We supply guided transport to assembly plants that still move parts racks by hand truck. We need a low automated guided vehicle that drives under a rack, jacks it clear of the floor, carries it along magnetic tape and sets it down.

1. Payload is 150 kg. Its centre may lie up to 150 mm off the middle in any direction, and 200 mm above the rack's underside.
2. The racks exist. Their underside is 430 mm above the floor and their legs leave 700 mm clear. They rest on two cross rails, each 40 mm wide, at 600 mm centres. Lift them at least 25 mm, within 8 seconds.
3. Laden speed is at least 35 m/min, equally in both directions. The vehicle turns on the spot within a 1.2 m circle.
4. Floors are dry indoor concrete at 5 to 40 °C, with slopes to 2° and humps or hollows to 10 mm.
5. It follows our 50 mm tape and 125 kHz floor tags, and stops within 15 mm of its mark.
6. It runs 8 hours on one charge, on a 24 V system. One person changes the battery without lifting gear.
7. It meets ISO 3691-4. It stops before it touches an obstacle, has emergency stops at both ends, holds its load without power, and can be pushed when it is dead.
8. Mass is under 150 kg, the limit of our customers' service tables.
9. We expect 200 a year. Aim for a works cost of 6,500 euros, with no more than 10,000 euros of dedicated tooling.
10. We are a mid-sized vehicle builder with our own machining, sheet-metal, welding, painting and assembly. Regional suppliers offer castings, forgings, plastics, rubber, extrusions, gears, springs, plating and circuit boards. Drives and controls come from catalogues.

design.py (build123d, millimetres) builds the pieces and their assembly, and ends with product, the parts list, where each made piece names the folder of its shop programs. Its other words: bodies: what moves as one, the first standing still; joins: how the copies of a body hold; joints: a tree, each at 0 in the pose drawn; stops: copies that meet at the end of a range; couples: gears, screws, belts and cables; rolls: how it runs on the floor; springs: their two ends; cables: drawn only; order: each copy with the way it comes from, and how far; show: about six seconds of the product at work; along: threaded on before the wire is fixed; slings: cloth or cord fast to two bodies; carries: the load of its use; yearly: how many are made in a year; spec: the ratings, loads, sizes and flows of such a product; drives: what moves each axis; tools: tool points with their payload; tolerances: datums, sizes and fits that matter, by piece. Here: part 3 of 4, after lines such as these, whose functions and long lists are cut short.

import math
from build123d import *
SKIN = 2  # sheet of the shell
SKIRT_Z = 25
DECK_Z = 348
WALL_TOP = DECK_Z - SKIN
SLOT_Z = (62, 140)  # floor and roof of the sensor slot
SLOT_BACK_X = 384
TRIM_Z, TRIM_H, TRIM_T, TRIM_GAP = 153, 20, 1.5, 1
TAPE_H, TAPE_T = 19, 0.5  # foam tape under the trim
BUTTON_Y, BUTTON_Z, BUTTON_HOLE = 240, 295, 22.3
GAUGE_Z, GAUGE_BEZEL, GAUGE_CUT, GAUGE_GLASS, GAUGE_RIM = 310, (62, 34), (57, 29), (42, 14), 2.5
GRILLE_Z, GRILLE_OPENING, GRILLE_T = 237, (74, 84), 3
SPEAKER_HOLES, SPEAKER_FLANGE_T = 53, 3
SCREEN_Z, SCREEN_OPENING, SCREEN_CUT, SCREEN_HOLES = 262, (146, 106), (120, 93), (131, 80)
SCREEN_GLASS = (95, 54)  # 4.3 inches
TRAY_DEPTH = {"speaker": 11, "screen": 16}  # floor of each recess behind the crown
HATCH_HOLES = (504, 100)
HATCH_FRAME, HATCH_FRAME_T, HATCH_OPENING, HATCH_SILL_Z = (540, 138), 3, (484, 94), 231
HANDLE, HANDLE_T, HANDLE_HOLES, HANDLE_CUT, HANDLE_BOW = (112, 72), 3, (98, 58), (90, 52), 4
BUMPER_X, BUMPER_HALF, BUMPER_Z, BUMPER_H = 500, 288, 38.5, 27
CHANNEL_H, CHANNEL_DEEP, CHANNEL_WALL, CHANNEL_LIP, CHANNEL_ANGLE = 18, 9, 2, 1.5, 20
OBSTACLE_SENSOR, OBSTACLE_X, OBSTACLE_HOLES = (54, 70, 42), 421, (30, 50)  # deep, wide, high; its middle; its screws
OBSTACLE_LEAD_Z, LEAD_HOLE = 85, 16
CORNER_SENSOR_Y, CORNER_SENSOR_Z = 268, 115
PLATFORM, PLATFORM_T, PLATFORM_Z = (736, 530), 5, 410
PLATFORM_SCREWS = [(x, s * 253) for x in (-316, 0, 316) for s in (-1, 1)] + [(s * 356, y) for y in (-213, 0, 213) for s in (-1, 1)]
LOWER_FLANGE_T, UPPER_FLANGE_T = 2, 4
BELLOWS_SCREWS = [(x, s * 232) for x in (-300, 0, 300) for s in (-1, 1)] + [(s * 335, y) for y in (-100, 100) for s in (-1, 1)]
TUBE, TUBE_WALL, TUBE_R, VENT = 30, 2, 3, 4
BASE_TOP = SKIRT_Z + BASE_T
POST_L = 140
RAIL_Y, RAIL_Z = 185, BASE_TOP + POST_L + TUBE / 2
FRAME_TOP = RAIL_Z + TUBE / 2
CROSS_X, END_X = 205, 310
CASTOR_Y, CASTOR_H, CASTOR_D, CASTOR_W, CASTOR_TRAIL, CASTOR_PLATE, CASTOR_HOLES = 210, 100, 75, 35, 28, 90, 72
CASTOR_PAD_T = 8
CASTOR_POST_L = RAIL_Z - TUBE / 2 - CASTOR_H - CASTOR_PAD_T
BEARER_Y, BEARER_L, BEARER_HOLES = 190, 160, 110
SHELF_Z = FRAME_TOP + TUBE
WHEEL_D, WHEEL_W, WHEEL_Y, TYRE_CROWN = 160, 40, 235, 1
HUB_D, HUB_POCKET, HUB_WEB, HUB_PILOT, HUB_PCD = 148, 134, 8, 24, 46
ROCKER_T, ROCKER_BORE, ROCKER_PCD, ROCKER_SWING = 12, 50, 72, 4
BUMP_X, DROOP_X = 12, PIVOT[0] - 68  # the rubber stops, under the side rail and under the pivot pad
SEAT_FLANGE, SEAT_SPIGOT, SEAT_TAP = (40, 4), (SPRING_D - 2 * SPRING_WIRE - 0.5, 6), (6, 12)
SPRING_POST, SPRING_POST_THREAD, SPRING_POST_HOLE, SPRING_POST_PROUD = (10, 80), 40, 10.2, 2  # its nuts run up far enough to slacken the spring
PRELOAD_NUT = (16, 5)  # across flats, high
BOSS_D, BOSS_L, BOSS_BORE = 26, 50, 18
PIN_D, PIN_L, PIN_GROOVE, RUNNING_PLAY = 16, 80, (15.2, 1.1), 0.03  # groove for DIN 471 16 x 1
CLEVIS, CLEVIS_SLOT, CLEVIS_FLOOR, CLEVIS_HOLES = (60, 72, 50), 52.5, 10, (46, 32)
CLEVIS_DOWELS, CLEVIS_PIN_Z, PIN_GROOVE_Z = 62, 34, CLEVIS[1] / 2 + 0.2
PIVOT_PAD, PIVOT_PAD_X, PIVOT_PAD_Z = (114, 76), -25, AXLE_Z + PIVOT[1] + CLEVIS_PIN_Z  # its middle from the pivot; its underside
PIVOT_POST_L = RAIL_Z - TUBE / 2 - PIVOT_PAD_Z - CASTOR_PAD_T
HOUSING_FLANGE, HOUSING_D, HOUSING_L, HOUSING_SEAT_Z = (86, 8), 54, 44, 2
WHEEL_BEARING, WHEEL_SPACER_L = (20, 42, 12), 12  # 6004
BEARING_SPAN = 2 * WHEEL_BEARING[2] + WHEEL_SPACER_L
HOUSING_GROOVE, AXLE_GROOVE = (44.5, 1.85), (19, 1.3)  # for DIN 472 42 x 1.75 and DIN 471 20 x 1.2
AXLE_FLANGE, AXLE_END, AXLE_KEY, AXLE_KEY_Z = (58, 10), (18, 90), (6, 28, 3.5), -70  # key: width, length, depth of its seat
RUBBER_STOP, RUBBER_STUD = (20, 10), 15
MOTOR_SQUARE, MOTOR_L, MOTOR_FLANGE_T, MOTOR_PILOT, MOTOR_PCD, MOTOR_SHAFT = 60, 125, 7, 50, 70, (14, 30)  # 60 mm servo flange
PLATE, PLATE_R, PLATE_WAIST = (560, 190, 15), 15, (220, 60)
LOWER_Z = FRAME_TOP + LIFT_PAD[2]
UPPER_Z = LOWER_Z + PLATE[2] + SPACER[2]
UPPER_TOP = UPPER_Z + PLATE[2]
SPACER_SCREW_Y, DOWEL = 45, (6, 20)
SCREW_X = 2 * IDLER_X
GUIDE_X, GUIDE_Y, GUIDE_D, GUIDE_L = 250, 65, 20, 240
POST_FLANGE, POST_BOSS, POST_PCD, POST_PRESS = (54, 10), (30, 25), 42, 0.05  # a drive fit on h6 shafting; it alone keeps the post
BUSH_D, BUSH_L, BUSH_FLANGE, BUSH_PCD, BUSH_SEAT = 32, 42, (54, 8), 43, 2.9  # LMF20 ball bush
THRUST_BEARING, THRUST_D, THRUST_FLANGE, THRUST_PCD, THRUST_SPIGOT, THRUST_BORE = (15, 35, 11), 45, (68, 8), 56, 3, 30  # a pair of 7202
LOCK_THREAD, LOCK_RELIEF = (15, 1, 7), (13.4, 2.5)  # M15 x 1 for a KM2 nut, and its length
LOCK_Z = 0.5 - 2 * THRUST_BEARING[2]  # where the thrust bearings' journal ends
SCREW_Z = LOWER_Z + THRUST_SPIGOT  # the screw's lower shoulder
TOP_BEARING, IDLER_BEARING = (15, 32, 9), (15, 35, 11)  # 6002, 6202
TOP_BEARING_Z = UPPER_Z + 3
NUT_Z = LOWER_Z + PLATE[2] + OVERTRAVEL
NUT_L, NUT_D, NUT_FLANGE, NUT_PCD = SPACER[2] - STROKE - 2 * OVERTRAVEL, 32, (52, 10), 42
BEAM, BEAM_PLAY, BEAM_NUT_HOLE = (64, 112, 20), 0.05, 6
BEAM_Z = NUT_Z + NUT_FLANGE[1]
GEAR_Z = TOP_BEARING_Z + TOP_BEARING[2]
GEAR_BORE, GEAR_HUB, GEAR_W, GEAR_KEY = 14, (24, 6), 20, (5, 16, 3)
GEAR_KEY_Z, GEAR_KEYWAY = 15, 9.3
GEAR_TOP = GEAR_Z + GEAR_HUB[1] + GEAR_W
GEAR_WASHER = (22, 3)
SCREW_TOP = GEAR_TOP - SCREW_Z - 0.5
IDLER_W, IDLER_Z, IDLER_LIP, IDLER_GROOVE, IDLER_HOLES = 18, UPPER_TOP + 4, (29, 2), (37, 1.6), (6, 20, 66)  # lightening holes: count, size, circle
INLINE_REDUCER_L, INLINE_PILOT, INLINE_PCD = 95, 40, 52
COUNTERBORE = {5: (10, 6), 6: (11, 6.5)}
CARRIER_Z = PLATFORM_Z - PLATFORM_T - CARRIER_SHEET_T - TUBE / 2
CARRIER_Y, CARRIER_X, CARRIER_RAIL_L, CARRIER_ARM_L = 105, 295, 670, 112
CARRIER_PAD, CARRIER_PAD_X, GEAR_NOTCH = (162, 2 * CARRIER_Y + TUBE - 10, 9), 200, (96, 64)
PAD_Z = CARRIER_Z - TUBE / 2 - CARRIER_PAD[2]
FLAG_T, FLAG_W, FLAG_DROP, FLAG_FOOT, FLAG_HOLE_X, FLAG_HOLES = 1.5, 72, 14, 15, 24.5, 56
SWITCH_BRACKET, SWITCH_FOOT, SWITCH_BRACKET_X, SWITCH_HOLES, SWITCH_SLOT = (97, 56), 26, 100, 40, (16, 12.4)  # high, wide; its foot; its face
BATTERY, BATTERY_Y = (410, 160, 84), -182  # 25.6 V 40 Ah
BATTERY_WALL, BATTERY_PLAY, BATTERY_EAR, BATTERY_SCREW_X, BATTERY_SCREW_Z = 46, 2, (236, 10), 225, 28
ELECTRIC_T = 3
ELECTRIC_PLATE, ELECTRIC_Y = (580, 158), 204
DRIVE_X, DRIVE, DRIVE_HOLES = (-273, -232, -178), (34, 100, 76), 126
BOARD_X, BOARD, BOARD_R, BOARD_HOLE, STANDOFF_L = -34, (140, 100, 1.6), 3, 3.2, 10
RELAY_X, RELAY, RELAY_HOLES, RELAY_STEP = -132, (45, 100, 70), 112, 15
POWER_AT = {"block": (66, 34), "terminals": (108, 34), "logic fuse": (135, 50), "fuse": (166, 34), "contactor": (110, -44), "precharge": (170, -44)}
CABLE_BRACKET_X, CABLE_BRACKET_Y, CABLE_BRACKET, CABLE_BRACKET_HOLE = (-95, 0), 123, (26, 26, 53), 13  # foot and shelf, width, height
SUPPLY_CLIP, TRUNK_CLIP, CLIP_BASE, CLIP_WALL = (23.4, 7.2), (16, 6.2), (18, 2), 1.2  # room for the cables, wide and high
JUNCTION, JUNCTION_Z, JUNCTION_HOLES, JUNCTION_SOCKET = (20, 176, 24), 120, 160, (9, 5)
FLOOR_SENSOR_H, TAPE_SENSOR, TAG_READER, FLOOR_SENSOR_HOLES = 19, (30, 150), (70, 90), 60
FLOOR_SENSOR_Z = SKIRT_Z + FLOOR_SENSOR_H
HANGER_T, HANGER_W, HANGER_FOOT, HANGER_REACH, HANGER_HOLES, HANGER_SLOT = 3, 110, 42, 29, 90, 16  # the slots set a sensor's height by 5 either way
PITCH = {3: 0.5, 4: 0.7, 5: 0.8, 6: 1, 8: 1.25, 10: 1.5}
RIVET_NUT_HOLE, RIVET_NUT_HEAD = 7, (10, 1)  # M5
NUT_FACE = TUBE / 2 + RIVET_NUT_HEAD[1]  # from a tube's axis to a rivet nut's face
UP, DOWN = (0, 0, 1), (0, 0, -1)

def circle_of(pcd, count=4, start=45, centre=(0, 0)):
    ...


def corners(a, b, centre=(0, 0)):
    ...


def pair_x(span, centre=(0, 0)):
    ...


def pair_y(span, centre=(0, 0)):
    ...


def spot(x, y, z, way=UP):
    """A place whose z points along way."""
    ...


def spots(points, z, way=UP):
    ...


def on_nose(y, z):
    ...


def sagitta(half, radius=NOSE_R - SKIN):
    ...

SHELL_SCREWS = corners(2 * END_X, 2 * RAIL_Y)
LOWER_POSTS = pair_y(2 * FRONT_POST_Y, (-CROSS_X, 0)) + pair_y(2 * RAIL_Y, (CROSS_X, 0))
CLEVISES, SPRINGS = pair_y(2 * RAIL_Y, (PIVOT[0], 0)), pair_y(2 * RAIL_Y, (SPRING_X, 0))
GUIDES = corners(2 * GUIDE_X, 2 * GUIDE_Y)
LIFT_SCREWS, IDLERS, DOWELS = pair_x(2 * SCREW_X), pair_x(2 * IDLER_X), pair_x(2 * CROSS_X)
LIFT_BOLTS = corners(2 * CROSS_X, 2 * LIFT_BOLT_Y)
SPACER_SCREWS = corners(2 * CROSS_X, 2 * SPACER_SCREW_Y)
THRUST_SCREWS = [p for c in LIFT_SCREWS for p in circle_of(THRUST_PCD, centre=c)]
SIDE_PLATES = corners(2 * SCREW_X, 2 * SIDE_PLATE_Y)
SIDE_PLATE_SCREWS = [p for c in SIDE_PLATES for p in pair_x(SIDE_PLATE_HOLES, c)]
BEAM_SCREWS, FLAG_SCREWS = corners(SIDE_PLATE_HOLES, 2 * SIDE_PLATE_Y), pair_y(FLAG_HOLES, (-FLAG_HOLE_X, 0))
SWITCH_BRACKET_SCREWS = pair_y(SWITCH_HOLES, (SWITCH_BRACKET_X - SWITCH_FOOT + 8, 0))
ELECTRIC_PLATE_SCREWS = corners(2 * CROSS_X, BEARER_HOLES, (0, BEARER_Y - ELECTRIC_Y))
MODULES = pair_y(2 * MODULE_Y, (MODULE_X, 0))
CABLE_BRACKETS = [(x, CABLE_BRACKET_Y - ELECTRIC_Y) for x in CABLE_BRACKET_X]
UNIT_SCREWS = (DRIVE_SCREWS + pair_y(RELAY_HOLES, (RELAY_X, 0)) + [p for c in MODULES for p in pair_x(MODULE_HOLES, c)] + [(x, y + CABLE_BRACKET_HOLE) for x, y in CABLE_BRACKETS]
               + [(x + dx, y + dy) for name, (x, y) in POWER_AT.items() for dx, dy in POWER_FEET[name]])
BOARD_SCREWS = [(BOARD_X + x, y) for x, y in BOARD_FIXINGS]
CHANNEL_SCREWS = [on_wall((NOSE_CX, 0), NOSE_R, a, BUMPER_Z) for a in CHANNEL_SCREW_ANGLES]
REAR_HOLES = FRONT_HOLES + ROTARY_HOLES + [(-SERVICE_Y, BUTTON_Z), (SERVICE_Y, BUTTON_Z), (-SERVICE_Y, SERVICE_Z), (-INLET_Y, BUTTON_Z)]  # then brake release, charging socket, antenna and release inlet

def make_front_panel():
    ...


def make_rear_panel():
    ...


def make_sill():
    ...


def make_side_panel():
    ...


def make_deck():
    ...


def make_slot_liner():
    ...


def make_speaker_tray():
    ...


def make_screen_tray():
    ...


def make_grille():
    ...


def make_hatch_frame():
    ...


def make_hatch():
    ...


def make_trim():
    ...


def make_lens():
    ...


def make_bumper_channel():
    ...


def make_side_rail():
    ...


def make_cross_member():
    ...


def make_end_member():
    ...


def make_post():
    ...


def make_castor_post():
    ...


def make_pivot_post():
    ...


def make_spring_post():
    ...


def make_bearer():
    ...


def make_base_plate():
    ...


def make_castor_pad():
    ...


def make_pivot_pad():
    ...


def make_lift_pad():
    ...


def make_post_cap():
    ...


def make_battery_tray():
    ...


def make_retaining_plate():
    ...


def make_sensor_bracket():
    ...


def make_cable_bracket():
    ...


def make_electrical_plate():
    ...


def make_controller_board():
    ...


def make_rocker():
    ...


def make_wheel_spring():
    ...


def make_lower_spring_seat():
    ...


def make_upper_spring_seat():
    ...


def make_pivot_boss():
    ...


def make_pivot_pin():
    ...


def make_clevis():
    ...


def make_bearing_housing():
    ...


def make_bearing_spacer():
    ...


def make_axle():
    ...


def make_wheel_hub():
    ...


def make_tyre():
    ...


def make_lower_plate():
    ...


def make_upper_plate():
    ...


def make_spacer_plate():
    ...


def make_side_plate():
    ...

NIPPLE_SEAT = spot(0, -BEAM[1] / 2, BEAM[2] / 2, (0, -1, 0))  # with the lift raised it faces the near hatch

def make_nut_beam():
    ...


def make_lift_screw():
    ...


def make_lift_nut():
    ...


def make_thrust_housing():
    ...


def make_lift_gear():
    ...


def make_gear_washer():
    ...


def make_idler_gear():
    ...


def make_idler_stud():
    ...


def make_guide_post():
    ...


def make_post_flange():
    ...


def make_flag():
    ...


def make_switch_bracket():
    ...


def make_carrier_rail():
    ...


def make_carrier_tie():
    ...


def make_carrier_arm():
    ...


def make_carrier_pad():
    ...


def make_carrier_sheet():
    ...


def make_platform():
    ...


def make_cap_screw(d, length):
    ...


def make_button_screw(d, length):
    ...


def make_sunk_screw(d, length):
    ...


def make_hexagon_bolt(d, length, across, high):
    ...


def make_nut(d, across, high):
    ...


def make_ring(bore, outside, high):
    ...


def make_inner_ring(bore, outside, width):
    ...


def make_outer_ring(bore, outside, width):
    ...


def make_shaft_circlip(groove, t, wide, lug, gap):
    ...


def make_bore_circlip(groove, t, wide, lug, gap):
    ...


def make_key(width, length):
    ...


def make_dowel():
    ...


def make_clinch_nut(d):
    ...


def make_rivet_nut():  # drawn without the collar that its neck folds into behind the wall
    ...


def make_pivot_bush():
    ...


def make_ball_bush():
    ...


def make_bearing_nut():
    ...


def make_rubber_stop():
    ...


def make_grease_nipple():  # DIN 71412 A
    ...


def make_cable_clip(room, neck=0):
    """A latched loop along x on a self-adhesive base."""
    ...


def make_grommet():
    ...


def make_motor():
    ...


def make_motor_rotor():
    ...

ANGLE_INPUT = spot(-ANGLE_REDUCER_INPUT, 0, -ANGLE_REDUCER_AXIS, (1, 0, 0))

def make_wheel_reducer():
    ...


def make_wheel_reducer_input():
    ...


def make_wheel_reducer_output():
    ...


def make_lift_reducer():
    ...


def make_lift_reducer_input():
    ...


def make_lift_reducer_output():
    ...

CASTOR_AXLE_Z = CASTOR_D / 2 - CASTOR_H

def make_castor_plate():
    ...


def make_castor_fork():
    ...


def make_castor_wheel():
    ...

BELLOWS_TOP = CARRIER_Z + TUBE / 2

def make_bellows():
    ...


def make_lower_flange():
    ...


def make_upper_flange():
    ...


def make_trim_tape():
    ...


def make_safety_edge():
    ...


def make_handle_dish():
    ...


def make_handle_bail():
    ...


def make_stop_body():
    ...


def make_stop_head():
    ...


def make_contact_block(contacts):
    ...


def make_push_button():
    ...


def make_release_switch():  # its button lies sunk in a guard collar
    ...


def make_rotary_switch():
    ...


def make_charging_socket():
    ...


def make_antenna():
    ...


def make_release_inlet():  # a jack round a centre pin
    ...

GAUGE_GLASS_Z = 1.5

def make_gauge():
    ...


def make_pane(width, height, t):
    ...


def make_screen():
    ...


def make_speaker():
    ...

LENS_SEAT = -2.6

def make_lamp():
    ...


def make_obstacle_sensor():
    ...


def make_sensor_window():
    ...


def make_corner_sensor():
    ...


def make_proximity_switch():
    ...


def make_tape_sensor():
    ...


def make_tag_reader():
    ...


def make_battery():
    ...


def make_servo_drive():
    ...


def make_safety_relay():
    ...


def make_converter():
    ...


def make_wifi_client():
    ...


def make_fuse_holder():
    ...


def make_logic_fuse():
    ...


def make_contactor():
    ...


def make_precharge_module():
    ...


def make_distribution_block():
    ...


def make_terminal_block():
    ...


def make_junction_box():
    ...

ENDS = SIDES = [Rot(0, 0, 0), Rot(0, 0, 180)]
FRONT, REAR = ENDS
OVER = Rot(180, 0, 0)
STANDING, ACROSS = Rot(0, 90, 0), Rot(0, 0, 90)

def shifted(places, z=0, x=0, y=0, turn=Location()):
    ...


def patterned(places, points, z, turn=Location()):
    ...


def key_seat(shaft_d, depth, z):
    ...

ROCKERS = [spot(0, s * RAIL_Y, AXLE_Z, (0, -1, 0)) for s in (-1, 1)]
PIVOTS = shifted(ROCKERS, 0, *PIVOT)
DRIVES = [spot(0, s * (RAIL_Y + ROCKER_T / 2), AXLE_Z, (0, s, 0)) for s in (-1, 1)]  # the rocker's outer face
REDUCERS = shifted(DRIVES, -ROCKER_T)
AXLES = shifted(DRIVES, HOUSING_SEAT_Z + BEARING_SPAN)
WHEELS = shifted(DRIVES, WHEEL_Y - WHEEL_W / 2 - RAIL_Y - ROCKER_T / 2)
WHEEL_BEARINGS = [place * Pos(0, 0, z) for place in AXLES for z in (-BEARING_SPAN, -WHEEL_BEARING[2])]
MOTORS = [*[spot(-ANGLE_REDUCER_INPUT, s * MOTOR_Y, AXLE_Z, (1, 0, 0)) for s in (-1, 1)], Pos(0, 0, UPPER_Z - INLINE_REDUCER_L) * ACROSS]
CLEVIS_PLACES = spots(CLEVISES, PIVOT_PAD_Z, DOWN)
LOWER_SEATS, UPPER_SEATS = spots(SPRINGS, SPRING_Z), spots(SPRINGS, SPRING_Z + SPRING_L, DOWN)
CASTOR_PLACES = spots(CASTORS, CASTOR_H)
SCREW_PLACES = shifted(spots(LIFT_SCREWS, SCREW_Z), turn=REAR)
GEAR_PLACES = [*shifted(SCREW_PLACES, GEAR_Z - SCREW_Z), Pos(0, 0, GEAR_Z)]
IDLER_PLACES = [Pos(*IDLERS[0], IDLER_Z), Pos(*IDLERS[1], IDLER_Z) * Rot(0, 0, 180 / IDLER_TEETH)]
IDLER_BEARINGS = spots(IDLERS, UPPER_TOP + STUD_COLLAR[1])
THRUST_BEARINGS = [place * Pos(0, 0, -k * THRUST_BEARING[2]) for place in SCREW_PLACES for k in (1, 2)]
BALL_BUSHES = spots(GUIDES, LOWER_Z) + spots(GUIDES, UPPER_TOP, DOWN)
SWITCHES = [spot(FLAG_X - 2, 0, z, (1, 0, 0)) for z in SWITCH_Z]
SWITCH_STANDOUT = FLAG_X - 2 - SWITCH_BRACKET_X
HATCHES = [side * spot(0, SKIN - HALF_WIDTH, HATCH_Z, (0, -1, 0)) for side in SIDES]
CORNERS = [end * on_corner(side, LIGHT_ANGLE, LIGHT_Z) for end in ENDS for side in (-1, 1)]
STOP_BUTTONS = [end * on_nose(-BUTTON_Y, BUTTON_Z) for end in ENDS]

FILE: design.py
PUSH_BUTTONS = [end * on_nose(BUTTON_Y, BUTTON_Z) for end in ENDS]
MAIN_SWITCH, RELEASE_SWITCH, CHARGING_SOCKET, ANTENNA, RELEASE_INLET = [REAR * on_nose(y, z) for y, z in REAR_HOLES[2:]]
PANEL_FITTINGS = [*STOP_BUTTONS, *PUSH_BUTTONS, MAIN_SWITCH, RELEASE_SWITCH, CHARGING_SOCKET, ANTENNA, RELEASE_INLET]
GAUGE, SPEAKER, SCREEN = on_nose(0, GAUGE_Z), on_nose(0, GRILLE_Z), REAR * on_nose(0, SCREEN_Z)
OBSTACLE_SENSORS = shifted(ENDS, SLOT_Z[0], -OBSTACLE_X)
CORNER_SENSORS = [end * spot(-SLOT_BACK_X, s * CORNER_SENSOR_Y, CORNER_SENSOR_Z, (-1, 0, 0)) for end in ENDS for s in (-1, 1)]
BUMPER_SCREWS = [end * place * Pos(0, 0, CHANNEL_WALL) for end in ENDS for place in CHANNEL_SCREWS]
SILL_NUTS = shifted(BUMPER_SCREWS, -CHANNEL_WALL - SKIN, turn=OVER)
JUNCTIONS = [end * spot(SKIN - SLOT_BACK_X, 0, JUNCTION_Z, (1, 0, 0)) for end in ENDS]  # on the shell, behind the sensor slots
ELECTRICS = Pos(0, ELECTRIC_Y, SHELF_Z + RIVET_NUT_HEAD[1] + ELECTRIC_T)  # the plate's top face
POWER_UNITS = {name: ELECTRICS * Pos(*point) for name, point in POWER_AT.items()}
WIFI, CONVERTER = [ELECTRICS * Pos(*point) for point in MODULES[::-1]]
BATTERY_FRONT = spot(0, BATTERY_Y - BATTERY[1] / 2, SHELF_Z + BATTERY_SCREW_Z, (0, -1, 0))
PLATE_SCREWS = patterned([ELECTRICS], ELECTRIC_PLATE_SCREWS, 0)
HANGERS = [Pos(end * END_X + way * NUT_FACE, 0, FLOOR_SENSOR_Z) * ENDS[way < 0] for end, way in ((-1, -1), (1, 1), (1, -1))]  # both tape sensors, the tag reader
FLOOR_SENSORS = shifted(HANGERS, x=HANGER_REACH)
HANGER_SCREWS = [place * spot(HANGER_T, y, RAIL_Z - FLOOR_SENSOR_Z, (1, 0, 0)) for place in HANGERS for _, y in pair_y(HANGER_HOLES)]
BUMP_STOPS, DROOP_STOPS = [spots(pair_y(2 * RAIL_Y, (x, 0)), z, DOWN) for x, z in ((BUMP_X, RAIL_Z - NUT_FACE), (DROOP_X, PIVOT_PAD_Z))]
RIVET_NUTS = shifted(shifted(PLATE_SCREWS, -ELECTRIC_T) + shifted(HANGER_SCREWS, -HANGER_T) + BUMP_STOPS, -RIVET_NUT_HEAD[1])
BRACKET_PLACES = patterned([ELECTRICS], CABLE_BRACKETS, 0, Rot(0, 0, -90))
BATTERY_CLIP_Y, TRUNK_CLIP_NECK = 90, 5
SUPPLY_CLIPS = shifted(BRACKET_PLACES, CABLE_BRACKET[2], CABLE_BRACKET[0] / 2, turn=ACROSS) + shifted(spots(pair_y(2 * BATTERY_CLIP_Y, (END_X, 0)), FRAME_TOP), turn=ACROSS)
DECK_CLIPS, FLOOR_CLIPS = [(-270, 268), (270, 268), (270, 246)], [(-205, 0), (150, 0)]
RELEASE_LANE, RELEASE_CLIP_XS = (365, -268), (-270, 0, 270)  # across the rear end, and along the near side
SHELL_CLIPS = spots(DECK_CLIPS + [(x, RELEASE_LANE[1]) for x in RELEASE_CLIP_XS], WALL_TOP, DOWN) + [spot(RELEASE_LANE[0], 0, WALL_TOP, DOWN) * ACROSS]
CARRIER_ARM_Y = CARRIER_Y + TUBE / 2 + CARRIER_ARM_L / 2
CARRIER_XS = (-CARRIER_X, 0, CARRIER_X)


def copies(piece, places):
    return [place * piece for place in places]


if __name__ == "__main__":
    post, panel_nut, sensor_nut = make_post(), make_nut(22, 25, 3), make_nut(12, 17, 4)
    m3x6, m4x8, m5x16_button = make_button_screw(3, 6), make_button_screw(4, 8), make_button_screw(5, 16)
    m4_clinch, penny_washer, m5_washer = make_clinch_nut(4), make_ring(6.4, 18, 1.6), make_ring(5.3, 10, 1)
    dowel, rubber_stop, preload_nut, contact_block = make_dowel(), make_rubber_stop(), make_nut(SPRING_POST[0], *PRELOAD_NUT), make_contact_block(2)
    m5x16, m6x20, m6x30 = [make_cap_screw(*size) for size in ((5, 16), (6, 20), (6, 30))]
    assembly = Compound(children=[
        Pos(0, 0, SKIRT_Z) * make_base_plate(),  # Base plate-1
        *copies(post, shifted(spots(LOWER_POSTS, BASE_TOP + POST_L / 2), turn=STANDING)),  # Post
        *copies(post, shifted(spots(SHELL_SCREWS, FRAME_TOP + POST_L / 2), turn=STANDING)),  # Post
        *copies(make_side_rail(), spots(pair_y(2 * RAIL_Y), RAIL_Z)),  # Side rail
        *copies(make_cross_member(), shifted(spots(DOWELS, RAIL_Z), turn=ACROSS)),  # Cross member
        *copies(make_end_member(), shifted(ENDS, RAIL_Z, -END_X, turn=ACROSS)),  # End member
        *copies(make_castor_post(), shifted(spots(SHELL_SCREWS, RAIL_Z - TUBE / 2 - CASTOR_POST_L / 2), turn=STANDING)),  # Castor post
        *copies(make_pivot_post(), shifted(spots(CLEVISES, RAIL_Z - TUBE / 2 - PIVOT_POST_L / 2), turn=STANDING)),  # Pivot post
        *copies(make_spring_post(), spots(SPRINGS, FRAME_TOP + SPRING_POST_PROUD - SPRING_POST[1])),  # Spring post
        *copies(make_castor_pad(), CASTOR_PLACES),  # Castor pad
        *copies(make_pivot_pad(), spots(CLEVISES, PIVOT_PAD_Z)),  # Pivot pad
        *copies(make_lift_pad(), spots(DOWELS, FRAME_TOP)),  # Lift pad
        *copies(make_post_cap(), spots(SHELL_SCREWS, FRAME_TOP + POST_L)),  # Post cap
        *copies(make_bearer(), [Pos(x, y, SHELF_Z - TUBE / 2) * Rot(0, 0, math.copysign(90, y)) for x, y in corners(2 * CROSS_X, 2 * BEARER_Y)]),  # Bearer
        Pos(0, BATTERY_Y, SHELF_Z) * make_battery_tray(),  # Battery tray-1
        *copies(make_castor_plate(), CASTOR_PLACES),  # Castor plate
        *copies(make_castor_fork(), CASTOR_PLACES),  # Castor fork
        *copies(make_castor_wheel(), shifted(CASTOR_PLACES, CASTOR_AXLE_Z, CASTOR_TRAIL, turn=Rot(90, 0, 0))),  # Castor wheel
        *copies(make_cap_screw(8, 16), patterned(CASTOR_PLACES, corners(CASTOR_HOLES, CASTOR_HOLES), -5, OVER)),  # Castor screw, thread lock
        *copies(rubber_stop, DROOP_STOPS),  # Droop stop
        *copies(rubber_stop, BUMP_STOPS),  # Bump stop
        *copies(make_rocker(), ROCKERS),  # Rocker
        *copies(make_pivot_boss(), PIVOTS),  # Pivot boss
        *copies(make_pivot_bush(), [place * turn * Pos(0, 0, BOSS_L / 2) for place in PIVOTS for turn in (FRONT, OVER)]),  # Pivot bush
        *copies(make_clevis(), CLEVIS_PLACES),  # Clevis
        *copies(dowel, patterned(CLEVIS_PLACES, pair_y(CLEVIS_DOWELS), -CASTOR_PAD_T)),  # Clevis dowel
        *copies(make_pivot_pin(), PIVOTS),  # Pivot pin
        *copies(make_shaft_circlip(PIN_GROOVE[0], 1, 2.2, 3.7, 3.3), [place * turn * Pos(0, 0, CLEVIS[1] / 2 + 0.25) for place in PIVOTS for turn in (FRONT, OVER)]),  # Pin circlip
        *copies(m6x20, patterned(CLEVIS_PLACES, corners(*CLEVIS_HOLES), CLEVIS_FLOOR)),  # Clevis screw, thread lock
        *copies(make_lower_spring_seat(), LOWER_SEATS),  # Lower spring seat
        *copies(m6x20, shifted(LOWER_SEATS, SEAT_SPIGOT[1])),  # Seat screw, thread lock
        *copies(make_wheel_spring(), LOWER_SEATS),  # Wheel spring
        *copies(make_upper_spring_seat(), UPPER_SEATS),  # Upper spring seat
        *copies(preload_nut, shifted(UPPER_SEATS, -SEAT_FLANGE[1], turn=OVER)),  # Preload nut
        *copies(preload_nut, shifted(UPPER_SEATS, -SEAT_FLANGE[1] - PRELOAD_NUT[1], turn=OVER)),  # Preload lock nut
        *copies(make_bearing_housing(), DRIVES),  # Bearing housing
        *copies(make_outer_ring(*WHEEL_BEARING), WHEEL_BEARINGS),  # Wheel bearing outer ring
        *copies(make_inner_ring(*WHEEL_BEARING), WHEEL_BEARINGS),  # Wheel bearing inner ring
        *copies(make_bearing_spacer(), shifted(AXLES, WHEEL_BEARING[2] - BEARING_SPAN)),  # Bearing spacer
        *copies(make_bore_circlip(HOUSING_GROOVE[0], 1.75, 4.1, 5.9, 7.1), shifted(AXLES, 0.12)),  # Housing circlip
        *copies(make_axle(), AXLES),  # Axle
        *copies(make_shaft_circlip(AXLE_GROOVE[0], 1.2, 2.6, 4, 3.6), shifted(AXLES, -BEARING_SPAN - 1.32)),  # Axle circlip
        *copies(make_key(*AXLE_KEY[:2]), shifted(AXLES, turn=key_seat(AXLE_END[0], AXLE_KEY[2], AXLE_KEY_Z))),  # Axle key
        *copies(m6x30, patterned(DRIVES, circle_of(ROCKER_PCD), HOUSING_FLANGE[1])),  # Housing screw
        *copies(make_wheel_reducer(), REDUCERS),  # Wheel reducer
        *copies(make_wheel_reducer_output(), REDUCERS),  # Wheel reducer output
        *copies(make_wheel_reducer_input(), MOTORS[:2]),  # Wheel reducer input
        *copies(make_motor(), MOTORS),  # Servo motor
        *copies(make_motor_rotor(), MOTORS),  # Servo motor rotor
        *copies(m5x16, patterned(MOTORS, circle_of(MOTOR_PCD), -MOTOR_FLANGE_T, OVER)),  # Motor screw
        *copies(make_wheel_hub(), WHEELS),  # Wheel hub
        *copies(make_tyre(), WHEELS),  # Tyre
        *copies(make_hexagon_bolt(6, 16, 10, 4), patterned(WHEELS, circle_of(HUB_PCD, 6, 0), WHEEL_W)),  # Wheel screw, thread lock
        Pos(0, 0, LOWER_Z) * make_lower_plate(),  # Lower lift plate-1
        Pos(0, 0, UPPER_Z) * make_upper_plate(),  # Upper lift plate-1
        *copies(make_spacer_plate(), spots(DOWELS, LOWER_Z + PLATE[2])),  # Spacer plate
        *copies(dowel, spots(DOWELS, LOWER_Z + PLATE[2] - DOWEL[1] / 2) + spots(DOWELS, UPPER_Z - DOWEL[1] / 2)),  # Dowel
        *copies(m6x20, spots(SPACER_SCREWS, LOWER_Z + COUNTERBORE[6][1], DOWN) + spots(SPACER_SCREWS, UPPER_TOP - COUNTERBORE[6][1])),  # Spacer screw
        *copies(make_cap_screw(8, 25), spots(LIFT_BOLTS, LOWER_Z + PLATE[2] + 1.6)),  # Lift bolt
        *copies(make_ring(8.4, 16, 1.6), spots(LIFT_BOLTS, LOWER_Z + PLATE[2])),  # Lift bolt washer
        *copies(make_ball_bush(), BALL_BUSHES),  # Ball bush
        *copies(make_cap_screw(5, 12), patterned(BALL_BUSHES, circle_of(BUSH_PCD), -BUSH_SEAT, OVER)),  # Bush screw, thread lock
        *copies(make_lift_screw(), SCREW_PLACES),  # Lift screw
        *copies(make_outer_ring(*THRUST_BEARING), THRUST_BEARINGS),  # Thrust bearing outer ring
        *copies(make_inner_ring(*THRUST_BEARING), THRUST_BEARINGS),  # Thrust bearing inner ring
        *copies(make_bearing_nut(), shifted(SCREW_PLACES, -2 * THRUST_BEARING[2], turn=OVER)),  # Bearing lock nut, thread lock
        *copies(make_thrust_housing(), spots(LIFT_SCREWS, LOWER_Z)),  # Thrust housing
        *copies(m5x16, spots(THRUST_SCREWS, LOWER_Z - THRUST_FLANGE[1], DOWN)),  # Thrust housing screw
        *copies(make_outer_ring(*TOP_BEARING), spots(LIFT_SCREWS, TOP_BEARING_Z)),  # Top bearing outer ring
        *copies(make_inner_ring(*TOP_BEARING), spots(LIFT_SCREWS, TOP_BEARING_Z)),  # Top bearing inner ring
        *copies(make_lift_nut(), shifted(SCREW_PLACES, NUT_Z - SCREW_Z)),  # Lift nut
        *copies(make_nut_beam(), spots(LIFT_SCREWS, BEAM_Z)),  # Nut beam
        *copies(make_grease_nipple(), shifted(spots(LIFT_SCREWS, BEAM_Z), turn=NIPPLE_SEAT)),  # Grease nipple
        *copies(m5_washer, patterned(spots(LIFT_SCREWS, BEAM_Z), circle_of(NUT_PCD), BEAM[2])),  # Nut washer
        *copies(make_cap_screw(5, 30), patterned(spots(LIFT_SCREWS, BEAM_Z), circle_of(NUT_PCD), BEAM[2] + 1)),  # Nut screw

        *copies(make_side_plate(), spots(SIDE_PLATES, BEAM_Z + BEAM[2])),  # Side plate
        *copies(m6x30, spots(SIDE_PLATE_SCREWS, BEAM_Z, DOWN)),  # Beam screw
        Pos(SCREW_X, 0, BEAM_Z + BEAM[2]) * make_flag(),  # Switch flag-1
        *copies(m4x8, patterned([Pos(SCREW_X, 0, BEAM_Z)], FLAG_SCREWS, BEAM[2] + FLAG_T)),  # Flag screw, thread lock
        Pos(SWITCH_BRACKET_X, 0, LOWER_Z + PLATE[2]) * make_switch_bracket(),  # Switch bracket-1
        *copies(m4x8, spots(SWITCH_BRACKET_SCREWS, LOWER_Z + PLATE[2] + SKIN)),  # Switch bracket screw, thread lock
        *copies(make_proximity_switch(), SWITCHES),  # Lift limit sensor
        *copies(sensor_nut, shifted(SWITCHES, -SWITCH_STANDOUT) + shifted(SWITCHES, -SWITCH_STANDOUT - SKIN, turn=OVER)),  # Limit sensor nut
        Pos(0, 0, UPPER_Z) * make_lift_reducer(),  # Lift reducer-1
        Pos(0, 0, UPPER_Z) * make_lift_reducer_output(),  # Lift reducer output-1
        MOTORS[2] * make_lift_reducer_input(),  # Lift reducer input-1
        *copies(m5x16, spots(circle_of(INLINE_PCD), UPPER_TOP - COUNTERBORE[5][1])),  # Reducer screw
        *copies(make_lift_gear(), GEAR_PLACES),  # Lift gear
        *copies(make_key(*GEAR_KEY[:2]), shifted(GEAR_PLACES, turn=key_seat(GEAR_BORE, GEAR_KEY[2], GEAR_KEY_Z))),  # Gear key
        *copies(make_gear_washer(), shifted(GEAR_PLACES, GEAR_TOP - GEAR_Z)),  # Gear washer
        *copies(make_button_screw(5, 12), shifted(GEAR_PLACES, GEAR_TOP - GEAR_Z + GEAR_WASHER[1])),  # Gear screw, thread lock
        *copies(make_idler_gear(), IDLER_PLACES),  # Idler gear
        *copies(make_outer_ring(*IDLER_BEARING), IDLER_BEARINGS),  # Idler bearing outer ring
        *copies(make_inner_ring(*IDLER_BEARING), IDLER_BEARINGS),  # Idler bearing inner ring
        *copies(make_bore_circlip(IDLER_GROOVE[0], 1.5, 3.4, 5.4, 6.8), shifted(IDLER_BEARINGS, IDLER_BEARING[2] + 0.12)),  # Idler circlip
        *copies(make_idler_stud(), spots(IDLERS, UPPER_TOP)),  # Idler stud
        *copies(penny_washer, shifted(IDLER_BEARINGS, IDLER_BEARING[2])),  # Idler washer
        *copies(make_cap_screw(6, 35), shifted(IDLER_BEARINGS, IDLER_BEARING[2] + 1.6)),  # Idler screw
        *copies(make_guide_post(), spots(GUIDES, PAD_Z + POST_BOSS[1] - GUIDE_L)),  # Guide post
        *copies(make_post_flange(), spots(GUIDES, PAD_Z)),  # Post flange
        *copies(make_carrier_rail(), spots(pair_y(2 * CARRIER_Y), CARRIER_Z)),  # Carrier rail
        *copies(make_carrier_tie(), [Pos(x, 0, CARRIER_Z) * ACROSS for x in CARRIER_XS]),  # Carrier tie
        *copies(make_carrier_arm(), [Pos(x, s * CARRIER_ARM_Y, CARRIER_Z) * ACROSS for s in (-1, 1) for x in CARRIER_XS]),  # Carrier arm
        *copies(make_carrier_pad(), shifted(ENDS[::-1], PAD_Z, CARRIER_PAD_X)),  # Carrier pad
        Pos(0, 0, BELLOWS_TOP) * make_carrier_sheet(),  # Carrier sheet-1
        *copies(make_cap_screw(5, 20), patterned(spots(GUIDES, PAD_Z), circle_of(POST_PCD), CARRIER_PAD[2] + 1)),  # Post screw, thread lock
        *copies(m5_washer, patterned(spots(GUIDES, PAD_Z), circle_of(POST_PCD), CARRIER_PAD[2])),  # Post washer
        *copies(make_ring(6.4, 12, 1.6), spots(SIDE_PLATE_SCREWS, PAD_Z + CARRIER_PAD[2])),  # Carrier washer
        *copies(make_cap_screw(6, 25), spots(SIDE_PLATE_SCREWS, PAD_Z + CARRIER_PAD[2] + 1.6)),  # Carrier screw
        Pos(0, 0, PLATFORM_Z - PLATFORM_T) * make_platform(),  # Platform-1
        *copies(make_sunk_screw(4, 12), spots(PLATFORM_SCREWS, PLATFORM_Z)),  # Platform screw
        Pos(0, 0, DECK_Z + LOWER_FLANGE_T) * make_bellows(),  # Bellows-1
        Pos(0, 0, DECK_Z) * make_lower_flange(),  # Bellows lower flange-1
        Pos(0, 0, BELLOWS_TOP - UPPER_FLANGE_T) * make_upper_flange(),  # Bellows upper flange-1
        *copies(m4x8, spots(BELLOWS_SCREWS, DECK_Z + LOWER_FLANGE_T)),  # Bellows screw, thread lock
        FRONT * make_front_panel(),  # Front panel-1
        REAR * make_rear_panel(),  # Rear panel-1
        *copies(make_sill(), ENDS),  # Sill
        *copies(make_clinch_nut(3), SILL_NUTS),  # Sill nut
        *copies(make_side_panel(), SIDES),  # Side panel
        Pos(0, 0, WALL_TOP) * make_deck(),  # Deck-1
        *copies(m4_clinch, spots(BELLOWS_SCREWS, WALL_TOP, DOWN)),  # Deck nut
        *copies(make_slot_liner(), ENDS),  # Slot liner
        SPEAKER * make_speaker_tray(),  # Speaker tray-1
        SCREEN * make_screen_tray(),  # Screen tray-1
        *copies(make_hatch_frame(), shifted(HATCHES, -HATCH_FRAME_T)),  # Hatch frame
        *copies(penny_washer, spots(SHELL_SCREWS, DECK_Z)),  # Shell washer
        *copies(make_button_screw(6, 10), spots(SHELL_SCREWS, DECK_Z + 1.6)),  # Shell screw, thread lock
        *copies(make_hatch(), HATCHES),  # Hatch
        *copies(make_sunk_screw(3, 6), patterned(HATCHES, corners(*HATCH_HOLES), SKIN)),  # Hatch screw
        *copies(make_handle_dish(), shifted(HATCHES, SKIN)),  # Handle dish
        *copies(make_handle_bail(), shifted(HATCHES, SKIN)),  # Handle bail
        *copies(make_sunk_screw(4, 12), patterned(HATCHES, corners(*HANDLE_HOLES), SKIN + HANDLE_T)),  # Handle screw
        *copies(make_nut(4, 7, 5), patterned(HATCHES, corners(*HANDLE_HOLES), 0, OVER)),  # Handle lock nut
        Pos(0, 0, TRIM_Z - TRIM_H / 2) * make_trim(),  # Waist trim-1
        Pos(0, 0, TRIM_Z - TAPE_H / 2) * make_trim_tape(),  # Trim tape-1
        *copies(make_lamp(), CORNERS),  # Corner lamp
        *copies(make_lens(), shifted(CORNERS, LENS_SEAT)),  # Corner lens
        *copies(make_bumper_channel(), shifted(ENDS, BUMPER_Z)),  # Bumper channel
        *copies(m3x6, BUMPER_SCREWS),  # Bumper screw, thread lock
        *copies(make_safety_edge(), shifted(ENDS, BUMPER_Z)),  # Bumper
        *copies(make_ring(BUTTON_HOLE, 60, 1), STOP_BUTTONS),  # Stop legend ring
        *copies(make_stop_body(), STOP_BUTTONS),  # Emergency stop body
        *copies(make_stop_head(), STOP_BUTTONS),  # Emergency stop head
        *copies(make_contact_block(3), STOP_BUTTONS),  # Emergency stop contacts
        *copies(make_push_button(), PUSH_BUTTONS),  # Start button
        MAIN_SWITCH * make_rotary_switch(),  # Main switch-1
        MAIN_SWITCH * contact_block,  # Main switch contacts-1
        RELEASE_SWITCH * make_release_switch(),  # Brake release switch-1
        RELEASE_SWITCH * contact_block,  # Brake release contacts-1
        CHARGING_SOCKET * make_charging_socket(),  # Charging socket-1
        ANTENNA * make_antenna(),  # Antenna-1
        RELEASE_INLET * make_release_inlet(),  # Release inlet-1
        *copies(panel_nut, shifted(PANEL_FITTINGS, -SKIN - sagitta(14.4), turn=OVER)),  # Panel nut
        GAUGE * make_gauge(),  # Battery gauge-1
        GAUGE * Pos(0, 0, GAUGE_GLASS_Z) * make_pane(*GAUGE_GLASS, 0.8),  # Battery gauge display-1
        SPEAKER * Pos(0, 0, -TRAY_DEPTH["speaker"]) * make_grille(),  # Speaker grille-1
        SPEAKER * Pos(0, 0, -TRAY_DEPTH["speaker"] - SKIN) * make_speaker(),  # Speaker-1
        *copies(make_button_screw(3, 8), patterned([SPEAKER], corners(SPEAKER_HOLES, SPEAKER_HOLES), -TRAY_DEPTH["speaker"] - SKIN - SPEAKER_FLANGE_T, OVER)),  # Speaker screw
        SCREEN * Pos(0, 0, -TRAY_DEPTH["screen"]) * make_screen(),  # Touch screen-1
        SCREEN * Pos(0, 0, 6 - TRAY_DEPTH["screen"]) * make_pane(*SCREEN_GLASS, 0.8),  # Touch screen face-1
        *copies(m3x6, patterned([SCREEN], corners(*SCREEN_HOLES), -TRAY_DEPTH["screen"] - SKIN, OVER)),  # Screen screw
        *copies(make_obstacle_sensor(), OBSTACLE_SENSORS),  # Obstacle sensor
        *copies(make_sensor_window(), shifted(OBSTACLE_SENSORS, turn=spot(1 - OBSTACLE_SENSOR[0] / 2, 0, OBSTACLE_SENSOR[2] / 2, (-1, 0, 0)))),  # Obstacle sensor window
        *copies(m4x8, patterned(OBSTACLE_SENSORS, corners(*OBSTACLE_HOLES), -SKIN, OVER)),  # Obstacle sensor screw
        *copies(make_grommet(), shifted(ENDS, turn=spot(-SLOT_BACK_X, 0, OBSTACLE_LEAD_Z, (-1, 0, 0)))),  # Grommet
        *copies(make_corner_sensor(), CORNER_SENSORS),  # Corner sensor
        *copies(sensor_nut, shifted(CORNER_SENSORS, -SKIN, turn=OVER)),  # Corner sensor nut
        *copies(make_sensor_bracket(), HANGERS),  # Sensor bracket
        *copies(make_tape_sensor(), FLOOR_SENSORS[:2]),  # Tape sensor
        FLOOR_SENSORS[2] * make_tag_reader(),  # Tag reader-1
        *copies(m4x8, patterned(FLOOR_SENSORS, pair_y(FLOOR_SENSOR_HOLES), HANGER_T)),  # Floor sensor screw
        *copies(m5x16_button, HANGER_SCREWS),  # Sensor bracket screw, thread lock
        ELECTRICS * Pos(0, 0, -ELECTRIC_T) * make_electrical_plate(),  # Electrical plate-1
        *copies(m4_clinch, patterned([ELECTRICS], UNIT_SCREWS, -ELECTRIC_T, OVER)),  # Clinch nut
        *copies(m4x8, patterned([ELECTRICS], UNIT_SCREWS, 2)),  # Unit screw
        *copies(make_rivet_nut(), RIVET_NUTS),  # Rivet nut
        *copies(m5x16_button, PLATE_SCREWS),  # Plate screw, thread lock
        *copies(make_servo_drive(), [ELECTRICS * Pos(x, 0) for x in DRIVE_X]),  # Servo drive
        ELECTRICS * Pos(RELAY_X, 0) * make_safety_relay(),  # Safety relay-1
        CONVERTER * make_converter(),  # Converter-1
        WIFI * make_wifi_client(),  # Wi-Fi client-1
        *copies(make_cable_bracket(), BRACKET_PLACES),  # Cable bracket
        *copies(make_cable_clip(SUPPLY_CLIP), SUPPLY_CLIPS),  # Supply clip
        *copies(make_cable_clip(TRUNK_CLIP, TRUNK_CLIP_NECK), spots(FLOOR_CLIPS, BASE_TOP) + SHELL_CLIPS),  # Trunk clip
        *copies(make_nut(3, 5.5, STANDOFF_L), patterned([ELECTRICS], BOARD_SCREWS, 0)),  # Board standoff
        ELECTRICS * Pos(BOARD_X, 0, STANDOFF_L) * make_controller_board(),  # Controller board-1
        *copies(m3x6, patterned([ELECTRICS], BOARD_SCREWS, -ELECTRIC_T, OVER) + patterned([ELECTRICS], BOARD_SCREWS, STANDOFF_L + BOARD[2])),  # Board screw
        POWER_UNITS["fuse"] * make_fuse_holder(),  # Main fuse-1
        POWER_UNITS["logic fuse"] * make_logic_fuse(),  # Logic fuse-1
        POWER_UNITS["contactor"] * make_contactor(),  # Contactor-1
        POWER_UNITS["precharge"] * make_precharge_module(),  # Precharge module-1
        POWER_UNITS["block"] * make_distribution_block(),  # Distribution block-1
        POWER_UNITS["terminals"] * make_terminal_block(),  # Terminal block-1
        *copies(make_junction_box(), JUNCTIONS),  # Junction box
        *copies(m4x8, patterned(JUNCTIONS, pair_x(JUNCTION_HOLES), -SKIN, OVER)),  # Junction box screw, thread lock
        Pos(0, BATTERY_Y, SHELF_Z + SKIN) * make_battery(),  # Battery-1
        BATTERY_FRONT * make_retaining_plate(),  # Retaining plate-1
        *copies(make_clinch_nut(5), patterned([BATTERY_FRONT], pair_x(2 * BATTERY_SCREW_X), -SKIN, OVER)),  # Tray nut
        *copies(make_button_screw(5, 10), patterned([BATTERY_FRONT], [(k * BATTERY_SCREW_X, 0) for k in (-1, 0, 1)], SKIN)),  # Retaining screw, thread lock
    ])


# Pieces

def made(name, material, finish, **more):
    return {name: {"folder": name.lower().replace(" ", "_"), "material": material, "finish": finish, **more}}


def bought(names, what, **more):
    return {name: {"bought": what, **more} for name in ([names] if isinstance(names, str) else names)}


def unit(what, *parts, **more):
    """A bought unit in several parts, each (name, material, finish, grams) and perhaps its threads."""
    return {p[0]: {"bought": what, "material": p[1], "finish": p[2], "grams": p[3], **({"threads": p[4]} if len(p) > 4 else {}), **more} for p in parts}


def thread(d, start, end, male=False, pitch=None):
    return {"male": male, "d": d, "pitch": pitch or PITCH[d], "from": list(start), "to": list(end)}


def tapped(d, points, z0, z1, place=Location()):
    return [thread(d, (place * Pos(x, y, z0)).position, (place * Pos(x, y, z1)).position) for x, y in points]


def barrel(d, z0, z1, male=True):
    return [thread(d, (0, 0, z0), (0, 0, z1), male, 1)]


S235, DC01, ALU, ALU_SHEET, C45, TURNED = "mild steel S235", "steel DC01", "aluminium 6061-T6", "aluminium 5052-H32", "steel C45", "free-cutting steel 11SMnPb30"
YELLOW, BLACK, GREY = "#f0ee10 paint", "#1c1c1e paint", "dark grey paint"
BARREL = barrel(22, -16, 0)

PIECES = {
    **{k: v for name in ("Base plate", "Post", "Side rail", "Cross member", "End member", "Castor post", "Pivot post", "Castor pad", "Pivot pad", "Lift pad", "Post cap", "Bearer",
                         "Rocker", "Pivot boss", "Carrier rail", "Carrier tie", "Carrier arm", "Carrier pad") for k, v in made(name, S235, GREY).items()},
    **{k: v for name in ("Front panel", "Rear panel", "Sill", "Side panel", "Deck", "Slot liner", "Speaker tray", "Screen tray", "Hatch frame", "Hatch") for k, v in made(name, DC01, YELLOW).items()},
    **{k: v for name in ("Clevis", "Bearing housing", "Wheel hub", "Lower lift plate", "Upper lift plate", "Spacer plate", "Nut beam", "Side plate") for k, v in made(name, ALU, "aluminium").items()},
    **{k: v for name in ("Sensor bracket", "Cable bracket", "Electrical plate") for k, v in made(name, ALU_SHEET, "aluminium").items()},
    **{k: v for name in ("Retaining plate", "Switch flag", "Switch bracket") for k, v in made(name, DC01, "zinc steel").items()},
    **{k: v for name in ("Axle", "Bearing spacer", "Thrust housing", "Post flange", "Idler stud", "Gear washer", "Lower spring seat", "Upper spring seat") for k, v in made(name, TURNED, "blackened steel").items()},
    **{k: v for name in ("Pivot pin", "Lift gear", "Idler gear") for k, v in made(name, C45, "bright steel").items()},
    **made("Lift screw", C45, "bright steel", threads=barrel(LOCK_THREAD[0], LOCK_Z - LOCK_RELIEF[1] - LOCK_THREAD[2], LOCK_Z - LOCK_RELIEF[1])),
    **made("Spring post", S235, GREY, threads=[thread(SPRING_POST[0], (0, 0, 0), (0, 0, SPRING_POST_THREAD), True)]),
    **made("Wheel spring", "spring steel", "blackened spring steel"),
    **made("Lift nut", "phosphor bronze", "bronze"),
    **made("Guide post", "hardened shaft steel", "ground steel"),
    **made("Battery tray", DC01, GREY),
    **made("Carrier sheet", DC01, BLACK),
    **made("Platform", S235, "#38383a paint"),
    **made("Speaker grille", DC01, BLACK),
    **made("Waist trim", "ABS", "#e8100c plastic"),
    **made("Corner lens", "acrylic", "#1010e0 plastic"),
    **made("Bumper channel", "aluminium 6063-T6", "aluminium"),
    **made("Tyre", "TPU", "#c8641e plastic"),
    **made("Controller board", "FR4", "green"),
    **bought(["Bumper screw, thread lock", "Screen screw", "Board screw"], "ISO7380 M3x6"),
    **bought("Speaker screw", "ISO7380 M3x8"),
    **bought(["Flag screw, thread lock", "Switch bracket screw, thread lock", "Bellows screw, thread lock", "Obstacle sensor screw", "Floor sensor screw", "Junction box screw, thread lock", "Unit screw"], "ISO7380 M4x8"),
    **bought("Retaining screw, thread lock", "ISO7380 M5x10"),
    **bought("Gear screw, thread lock", "ISO7380 M5x12"),
    **bought(["Plate screw, thread lock", "Sensor bracket screw, thread lock"], "ISO7380 M5x16"),
    **bought("Shell screw, thread lock", "ISO7380 M6x10"),
    **bought("Bush screw, thread lock", "ISO4762 M5x12"),
    **bought(["Motor screw", "Thrust housing screw", "Reducer screw"], "ISO4762 M5x16"),
    **bought("Post screw, thread lock", "ISO4762 M5x20"),
    **bought("Nut screw", "ISO4762 M5x30"),
    **bought("Wheel screw, thread lock", "ISO4017 M6x16"),
    **bought(["Spacer screw", "Clevis screw, thread lock", "Seat screw, thread lock"], "ISO4762 M6x20"),
    **bought("Carrier screw", "ISO4762 M6x25"),
    **bought(["Housing screw", "Beam screw"], "ISO4762 M6x30"),
    **bought("Idler screw", "ISO4762 M6x35"),
    **bought("Castor screw, thread lock", "ISO4762 M8x16"),
    **bought("Lift bolt", "ISO4762 M8x25"),
    **bought("Hatch screw", "ISO10642 M3x6", finish="zinc steel"),
    **bought("Handle screw", "ISO10642 M4x12", finish="stainless steel"),
    **bought("Handle lock nut", "ISO10511 M4"),
    **bought(["Preload nut", "Preload lock nut"], "ISO4035 M10"),
    **bought("Platform screw", "ISO10642 M4x12", finish="blackened steel"),
    **bought("Lift bolt washer", "ISO7089 M8"),
    **bought("Carrier washer", "ISO7089 M6"),
    **bought(["Nut washer", "Post washer"], "ISO7089 M5"),
    **bought(["Dowel", "Clevis dowel"], "ISO2338 6x20"),
    **bought("Sill nut", "CLINCH M3"),
    **bought(["Clinch nut", "Deck nut"], "CLINCH M4"),
    **bought("Tray nut", "CLINCH M5"),
    **unit("blind rivet nut M5, flat head, sheet 0.5-3, steel", ("Rivet nut", "zinc steel", "zinc steel", 2, tapped(5, [(0, 0)], -6.5, -12))),
    **unit("double-sided acrylic foam tape 19 x 0.5", ("Trim tape", "foam", "grey rubber", 20)),
    **bought(["Wheel bearing outer ring", "Wheel bearing inner ring"], "BEARING 6004"),
    **bought(["Top bearing outer ring", "Top bearing inner ring"], "BEARING 6002"),
    **bought(["Idler bearing outer ring", "Idler bearing inner ring"], "BEARING 6202"),
    **unit("angular contact ball bearing 7202 B, 15 x 35 x 11, sealed", ("Thrust bearing outer ring", "bearing steel", "ground steel", 30), ("Thrust bearing inner ring", "bearing steel", "ground steel", 15)),
    **unit("bearing lock nut KM2, M15 x 1", ("Bearing lock nut, thread lock", "steel", "blackened steel", 10, barrel(15, 0, 5, False))),
    **unit("large or penny washer ISO7093 M6, 18 x 1.6, zinc steel", ("Idler washer", "zinc steel", "zinc steel", 2.8)),
    **unit("large or penny washer ISO7093 M6, 18 x 1.6, zinc steel", ("Shell washer", "zinc steel", "zinc steel", 2.8)),
    **unit("shaft circlip DIN 471 16 x 1, groove 15.2 x 1.1", ("Pin circlip", "spring steel", "blackened spring steel", 0.8)),
    **unit("shaft circlip DIN 471 20 x 1.2, groove 19 x 1.3", ("Axle circlip", "spring steel", "blackened spring steel", 1.3)),
    **unit("bore circlip DIN 472 42 x 1.75, groove 44.5 x 1.85", ("Housing circlip", "spring steel", "blackened spring steel", 5.4)),
    **unit("bore circlip DIN 472 35 x 1.5, groove 37 x 1.6", ("Idler circlip", "spring steel", "blackened spring steel", 3.3)),
    **unit("parallel key DIN6885 A 6 x 6 x 28, steel C45", ("Axle key", C45, "bright steel", 7.5)),
    **unit("parallel key DIN6885 A 5 x 5 x 16, steel C45", ("Gear key", C45, "bright steel", 2.9)),
    **unit("flanged composite bush 16 x 18 x 17, flange 24", ("Pivot bush", "mild steel strip with sintered bronze and PTFE lining", "tin-plated steel", 8.3)),
    **unit("linear ball bush 20 x 32 x 42, flanged, 882 N", ("Ball bush", "bearing steel", "ground steel", 180)),
    **unit("thin panel nut M22x1, hexagon 25, 3 thick, brass", ("Panel nut", "brass", "nickel", 4, barrel(22, 0, 3, False))),
    **unit("thin panel nut M12x1, hexagon 17, 4 thick, brass", ("Limit sensor nut", "brass", "nickel", 4.5, barrel(12, 0, 4, False))),
    **unit("thin panel nut M12x1, hexagon 17, 4 thick, brass", ("Corner sensor nut", "brass", "nickel", 4.5, barrel(12, 0, 4, False))),
    **unit("brass hexagon standoff M3 x 10, tapped through", ("Board standoff", "brass", "brass", 1.8, tapped(3, [(0, 0)], 0, STANDOFF_L))),
    **{k: v for name in ("Bump stop", "Droop stop")
       for k, v in unit("rubber bump stop 20 x 10 with M5 stud 15 long", (name, "rubber NR", "black rubber", 9, [thread(5, (0, 0, 0), (0, 0, -RUBBER_STUD), True)])).items()},
    **unit("cone grease nipple DIN 71412 A, M6 x 1, zinc steel", ("Grease nipple", "zinc steel", "zinc steel", 3, [thread(6, (0, 0, 0), (0, 0, -5.5), True)])),
    **unit("self-adhesive latching cable clip, 23 x 7 inside", ("Supply clip", "PA6", "white plastic", 2)),
    **unit("self-adhesive latching cable clip, 16 x 6 inside", ("Trunk clip", "PA6", "white plastic", 3)),
    **unit("rubber grommet for a 16 mm hole, 16 x 12, 2 mm panel", ("Grommet", "rubber", "black rubber", 1.44), flexible=True),
    **unit("heavy swivel castor, plate 90 x 90, crowned polyurethane wheel 75 x 35, 150 kg",
           ("Castor plate", "zinc steel", "zinc steel", 380), ("Castor fork", "zinc steel", "zinc steel", 330), ("Castor wheel", "polyurethane on nylon", "#c8641e plastic", 170)),
    **unit("brushless servo motor 60 mm, 24 V 200 W, 0.64 N m, 3000 rpm, with 0.32 N m brake and 2500-line encoder",
           ("Servo motor", "aluminium", "black paint", 1050), ("Servo motor rotor", "steel", "bright steel", 350)),
    **unit("right-angle planetary reducer 30:1, 60 mm input, hollow output 18, 40 N m",
           ("Wheel reducer", "aluminium", "aluminium", 1350, tapped(6, circle_of(ROCKER_PCD), 0, -14) + tapped(5, circle_of(MOTOR_PCD), 0, 13, ANGLE_INPUT)),
           ("Wheel reducer input", "steel", "bright steel", 100), ("Wheel reducer output", "steel", "bright steel", 350)),
    **unit("planetary reducer 25:1, 60 mm, output shaft 14, 40 N m",
           ("Lift reducer", "aluminium", "aluminium", 750, tapped(5, circle_of(INLINE_PCD), 0, -11) + tapped(5, circle_of(MOTOR_PCD), -INLINE_REDUCER_L, 13 - INLINE_REDUCER_L)),
           ("Lift reducer input", "steel", "bright steel", 100),
           ("Lift reducer output", "steel", "bright steel", 300, tapped(5, [(0, 0)], SCREW_Z + SCREW_TOP - UPPER_Z, SCREW_Z + SCREW_TOP - UPPER_Z - 12))),
    **unit("pleated lift bellows 730 x 524, 50 mm stroke, with drilled flanges",
           ("Bellows", "fabric", "#101010 rubber", 400), ("Bellows lower flange", "aluminium", BLACK, 300),
           ("Bellows upper flange", "steel", BLACK, 1380, tapped(4, PLATFORM_SCREWS, UPPER_FLANGE_T, 0))),
    **unit("pressure-sensitive safety edge 27 x 46, curved, hollow, trips within 10 mm, 17 mm of overtravel, 8k2 end resistor", ("Bumper", "rubber EPDM", "#141414 rubber", 520)),
    **unit("recessed folding handle 112 x 72, sprung", ("Handle dish", "stainless steel 304", "stainless steel", 110), ("Handle bail", "stainless steel 304", "stainless steel", 35)),
    **unit("mushroom emergency stop, 40 mm head, twist release, 3 NC 24 V 3 A", ("Emergency stop body", "PA6", "#e01010 plastic", 16, BARREL),
           ("Emergency stop head", "PA6", "#e01010 plastic", 14), ("Emergency stop contacts", "PA6", "grey plastic", 38)),
    **unit("legend ring 60 for emergency stops", ("Stop legend ring", "PC", "#ecdc28 plastic", 3)),
    **unit("flush push button M22, momentary, 24 V 2 A", ("Start button", "stainless steel 304", "stainless steel", 30, BARREL)),
    **unit("rotary switch M22, stays put, 2 NO 24 V 6 A", ("Main switch", "PA6", "black plastic", 30, BARREL), ("Main switch contacts", "PA6", "grey plastic", 28)),
    **unit("guarded push button M22, momentary, spring return, 1 NO and 1 NC 24 V 6 A", ("Brake release switch", "PA6", "#1848b0 plastic", 15, BARREL), ("Brake release contacts", "PA6", "grey plastic", 28)),
    **unit("charging socket, 2 poles and pilot, 29 V 20 A", ("Charging socket", "zinc", "nickel", 35, BARREL)),
    **unit("puck antenna 2.4 and 5 GHz, panel mount", ("Antenna", "ABS", "black plastic", 40, BARREL)),
    **unit("low-voltage inlet M22, 2 poles and break contact, 24 V 2 A", ("Release inlet", "PA6", "#1848b0 plastic", 10, BARREL)),
    **unit("battery gauge 24 V with LCD, RS485, snap-in", ("Battery gauge", "ABS", "#4c4c4c plastic", 25), ("Battery gauge display", "glass", "#a0d050 plastic", 2)),
    **unit("touch screen 4.3 inch, 24 V 5 W, RS485", ("Touch screen", "ABS", "black plastic", 240, tapped(3, corners(*SCREEN_HOLES), 0, 5.5)), ("Touch screen face", "glass", "#3890e8 plastic", 12)),
    **unit("voice alarm loudspeaker with amplifier, 24 V 5 W", ("Speaker", "steel", "black paint", 150)),
    **unit("LED light bar, blue, 24 V 1 W, self-adhesive", ("Corner lamp", "PC", "white plastic", 20)),
    **unit("infrared obstacle sensor, slow and stop zones to 3 m, two self-tested stop outputs, 24 V 2 W", ("Obstacle sensor", "ABS", "#808080 plastic", 200, tapped(4, corners(*OBSTACLE_HOLES), 0, 8)), ("Obstacle sensor window", "PC", "#101010 plastic", 4)),
    **unit("diffuse photoelectric sensor M12, NC, 24 V 0.4 W", ("Corner sensor", "nickel brass", "#404040 plastic", 22, barrel(12, -34, 0))),
    **unit("inductive proximity sensor M12, 4 mm, NC, 24 V 0.3 W", ("Lift limit sensor", "nickel brass", "nickel", 25, barrel(12, -45, 0))),
    **unit("magnetic tape guide sensor, 16 points, 24 V 1.5 W, RS485", ("Tape sensor", "aluminium", "black paint", 160, tapped(4, pair_y(FLOOR_SENSOR_HOLES), 0, -8))),
    **unit("RFID tag reader 125 kHz, 24 V 1.5 W, RS485", ("Tag reader", "ABS", "black plastic", 150, tapped(4, pair_y(FLOOR_SENSOR_HOLES), 0, -8))),
    **unit("low-voltage servo drive 24 V, 15 A, 35 A peak, CAN, with separate 24 V 2 W logic supply, two-channel STO, safe brake output, brake release input and limit inputs with a stop ramp", ("Servo drive", "aluminium", "#303848 paint", 350)),
    **unit("programmable two-channel safety relay with speed and direction monitor, for stop buttons, 8k2 edges and sensors, emergency and protective stop outputs, 24 V 3 W", ("Safety relay", "PA6", "yellow plastic", 280)),
    **unit("isolated DC converter 24 V to 24 V, 50 W, fused", ("Converter", "aluminium", "aluminium", 140)),
    **unit("Wi-Fi client with serial port, 24 V 2 W", ("Wi-Fi client", "aluminium", "black paint", 90)),
    **unit("bolt-down fuse 50 A 32 V in covered holder", ("Main fuse", "PA6", "black plastic", 70)),
    **unit("blade fuse 5 A 32 V in screw-down holder", ("Logic fuse", "PA6", "black plastic", 15)),
    **unit("sealed DC contactor 100 A with mirror contact, coil 24 V 3 W with suppressor", ("Contactor", "PA6", "black plastic", 200)),
    **unit("precharge module 24 V, relay and 10 ohm 25 W resistor", ("Precharge module", "aluminium", "aluminium", 50)),
    **unit("terminal block with keyed plugs, 24 V 8 A", ("Terminal block", "PA6", "grey plastic", 35)),
    **unit("two-pole distribution block 100 A with branch fuses", ("Distribution block", "PA6", "grey plastic", 120)),
    **unit("passive junction box, 14 sockets M8, 24 V", ("Junction box", "PA6", "#e07818 plastic", 130, tapped(4, pair_x(JUNCTION_HOLES), 0, 8))),
    **unit("lithium iron phosphate battery 25.6 V 40 Ah, with protection board, thermistor, charge counter on isolated RS485 and fused one-way charging port",
           ("Battery", "steel", "#2050a0 paint", 9000, tapped(5, [(0, 0)], 0, -10, spot(0, -BATTERY[1] / 2, BATTERY_SCREW_Z - SKIN, (0, -1, 0))))),
}


# Bodies, joints and joins

def some(name, last, first=1):
    return [f"{name}-{k}" for k in range(first, last + 1)]


def share(name, k, count=1):
    """The copies that belong to the k-th of several like units."""
    return some(name, k * count, (k - 1) * count + 1)


def each_of(k, *names):
    return [f"{name}-{k}" for name in names]


HANDS, SCREW_ENDS = {1: "left", 2: "right"}, {1: "front", 2: "rear"}
CASTOR_NAMES = {1: "front left", 2: "front right", 3: "rear left", 4: "rear right"}
BODIES = {"chassis": ["Base plate-1"]}
JOINTS, COUPLES, STOPS, WHEEL_SPRINGS = [], [], [], []
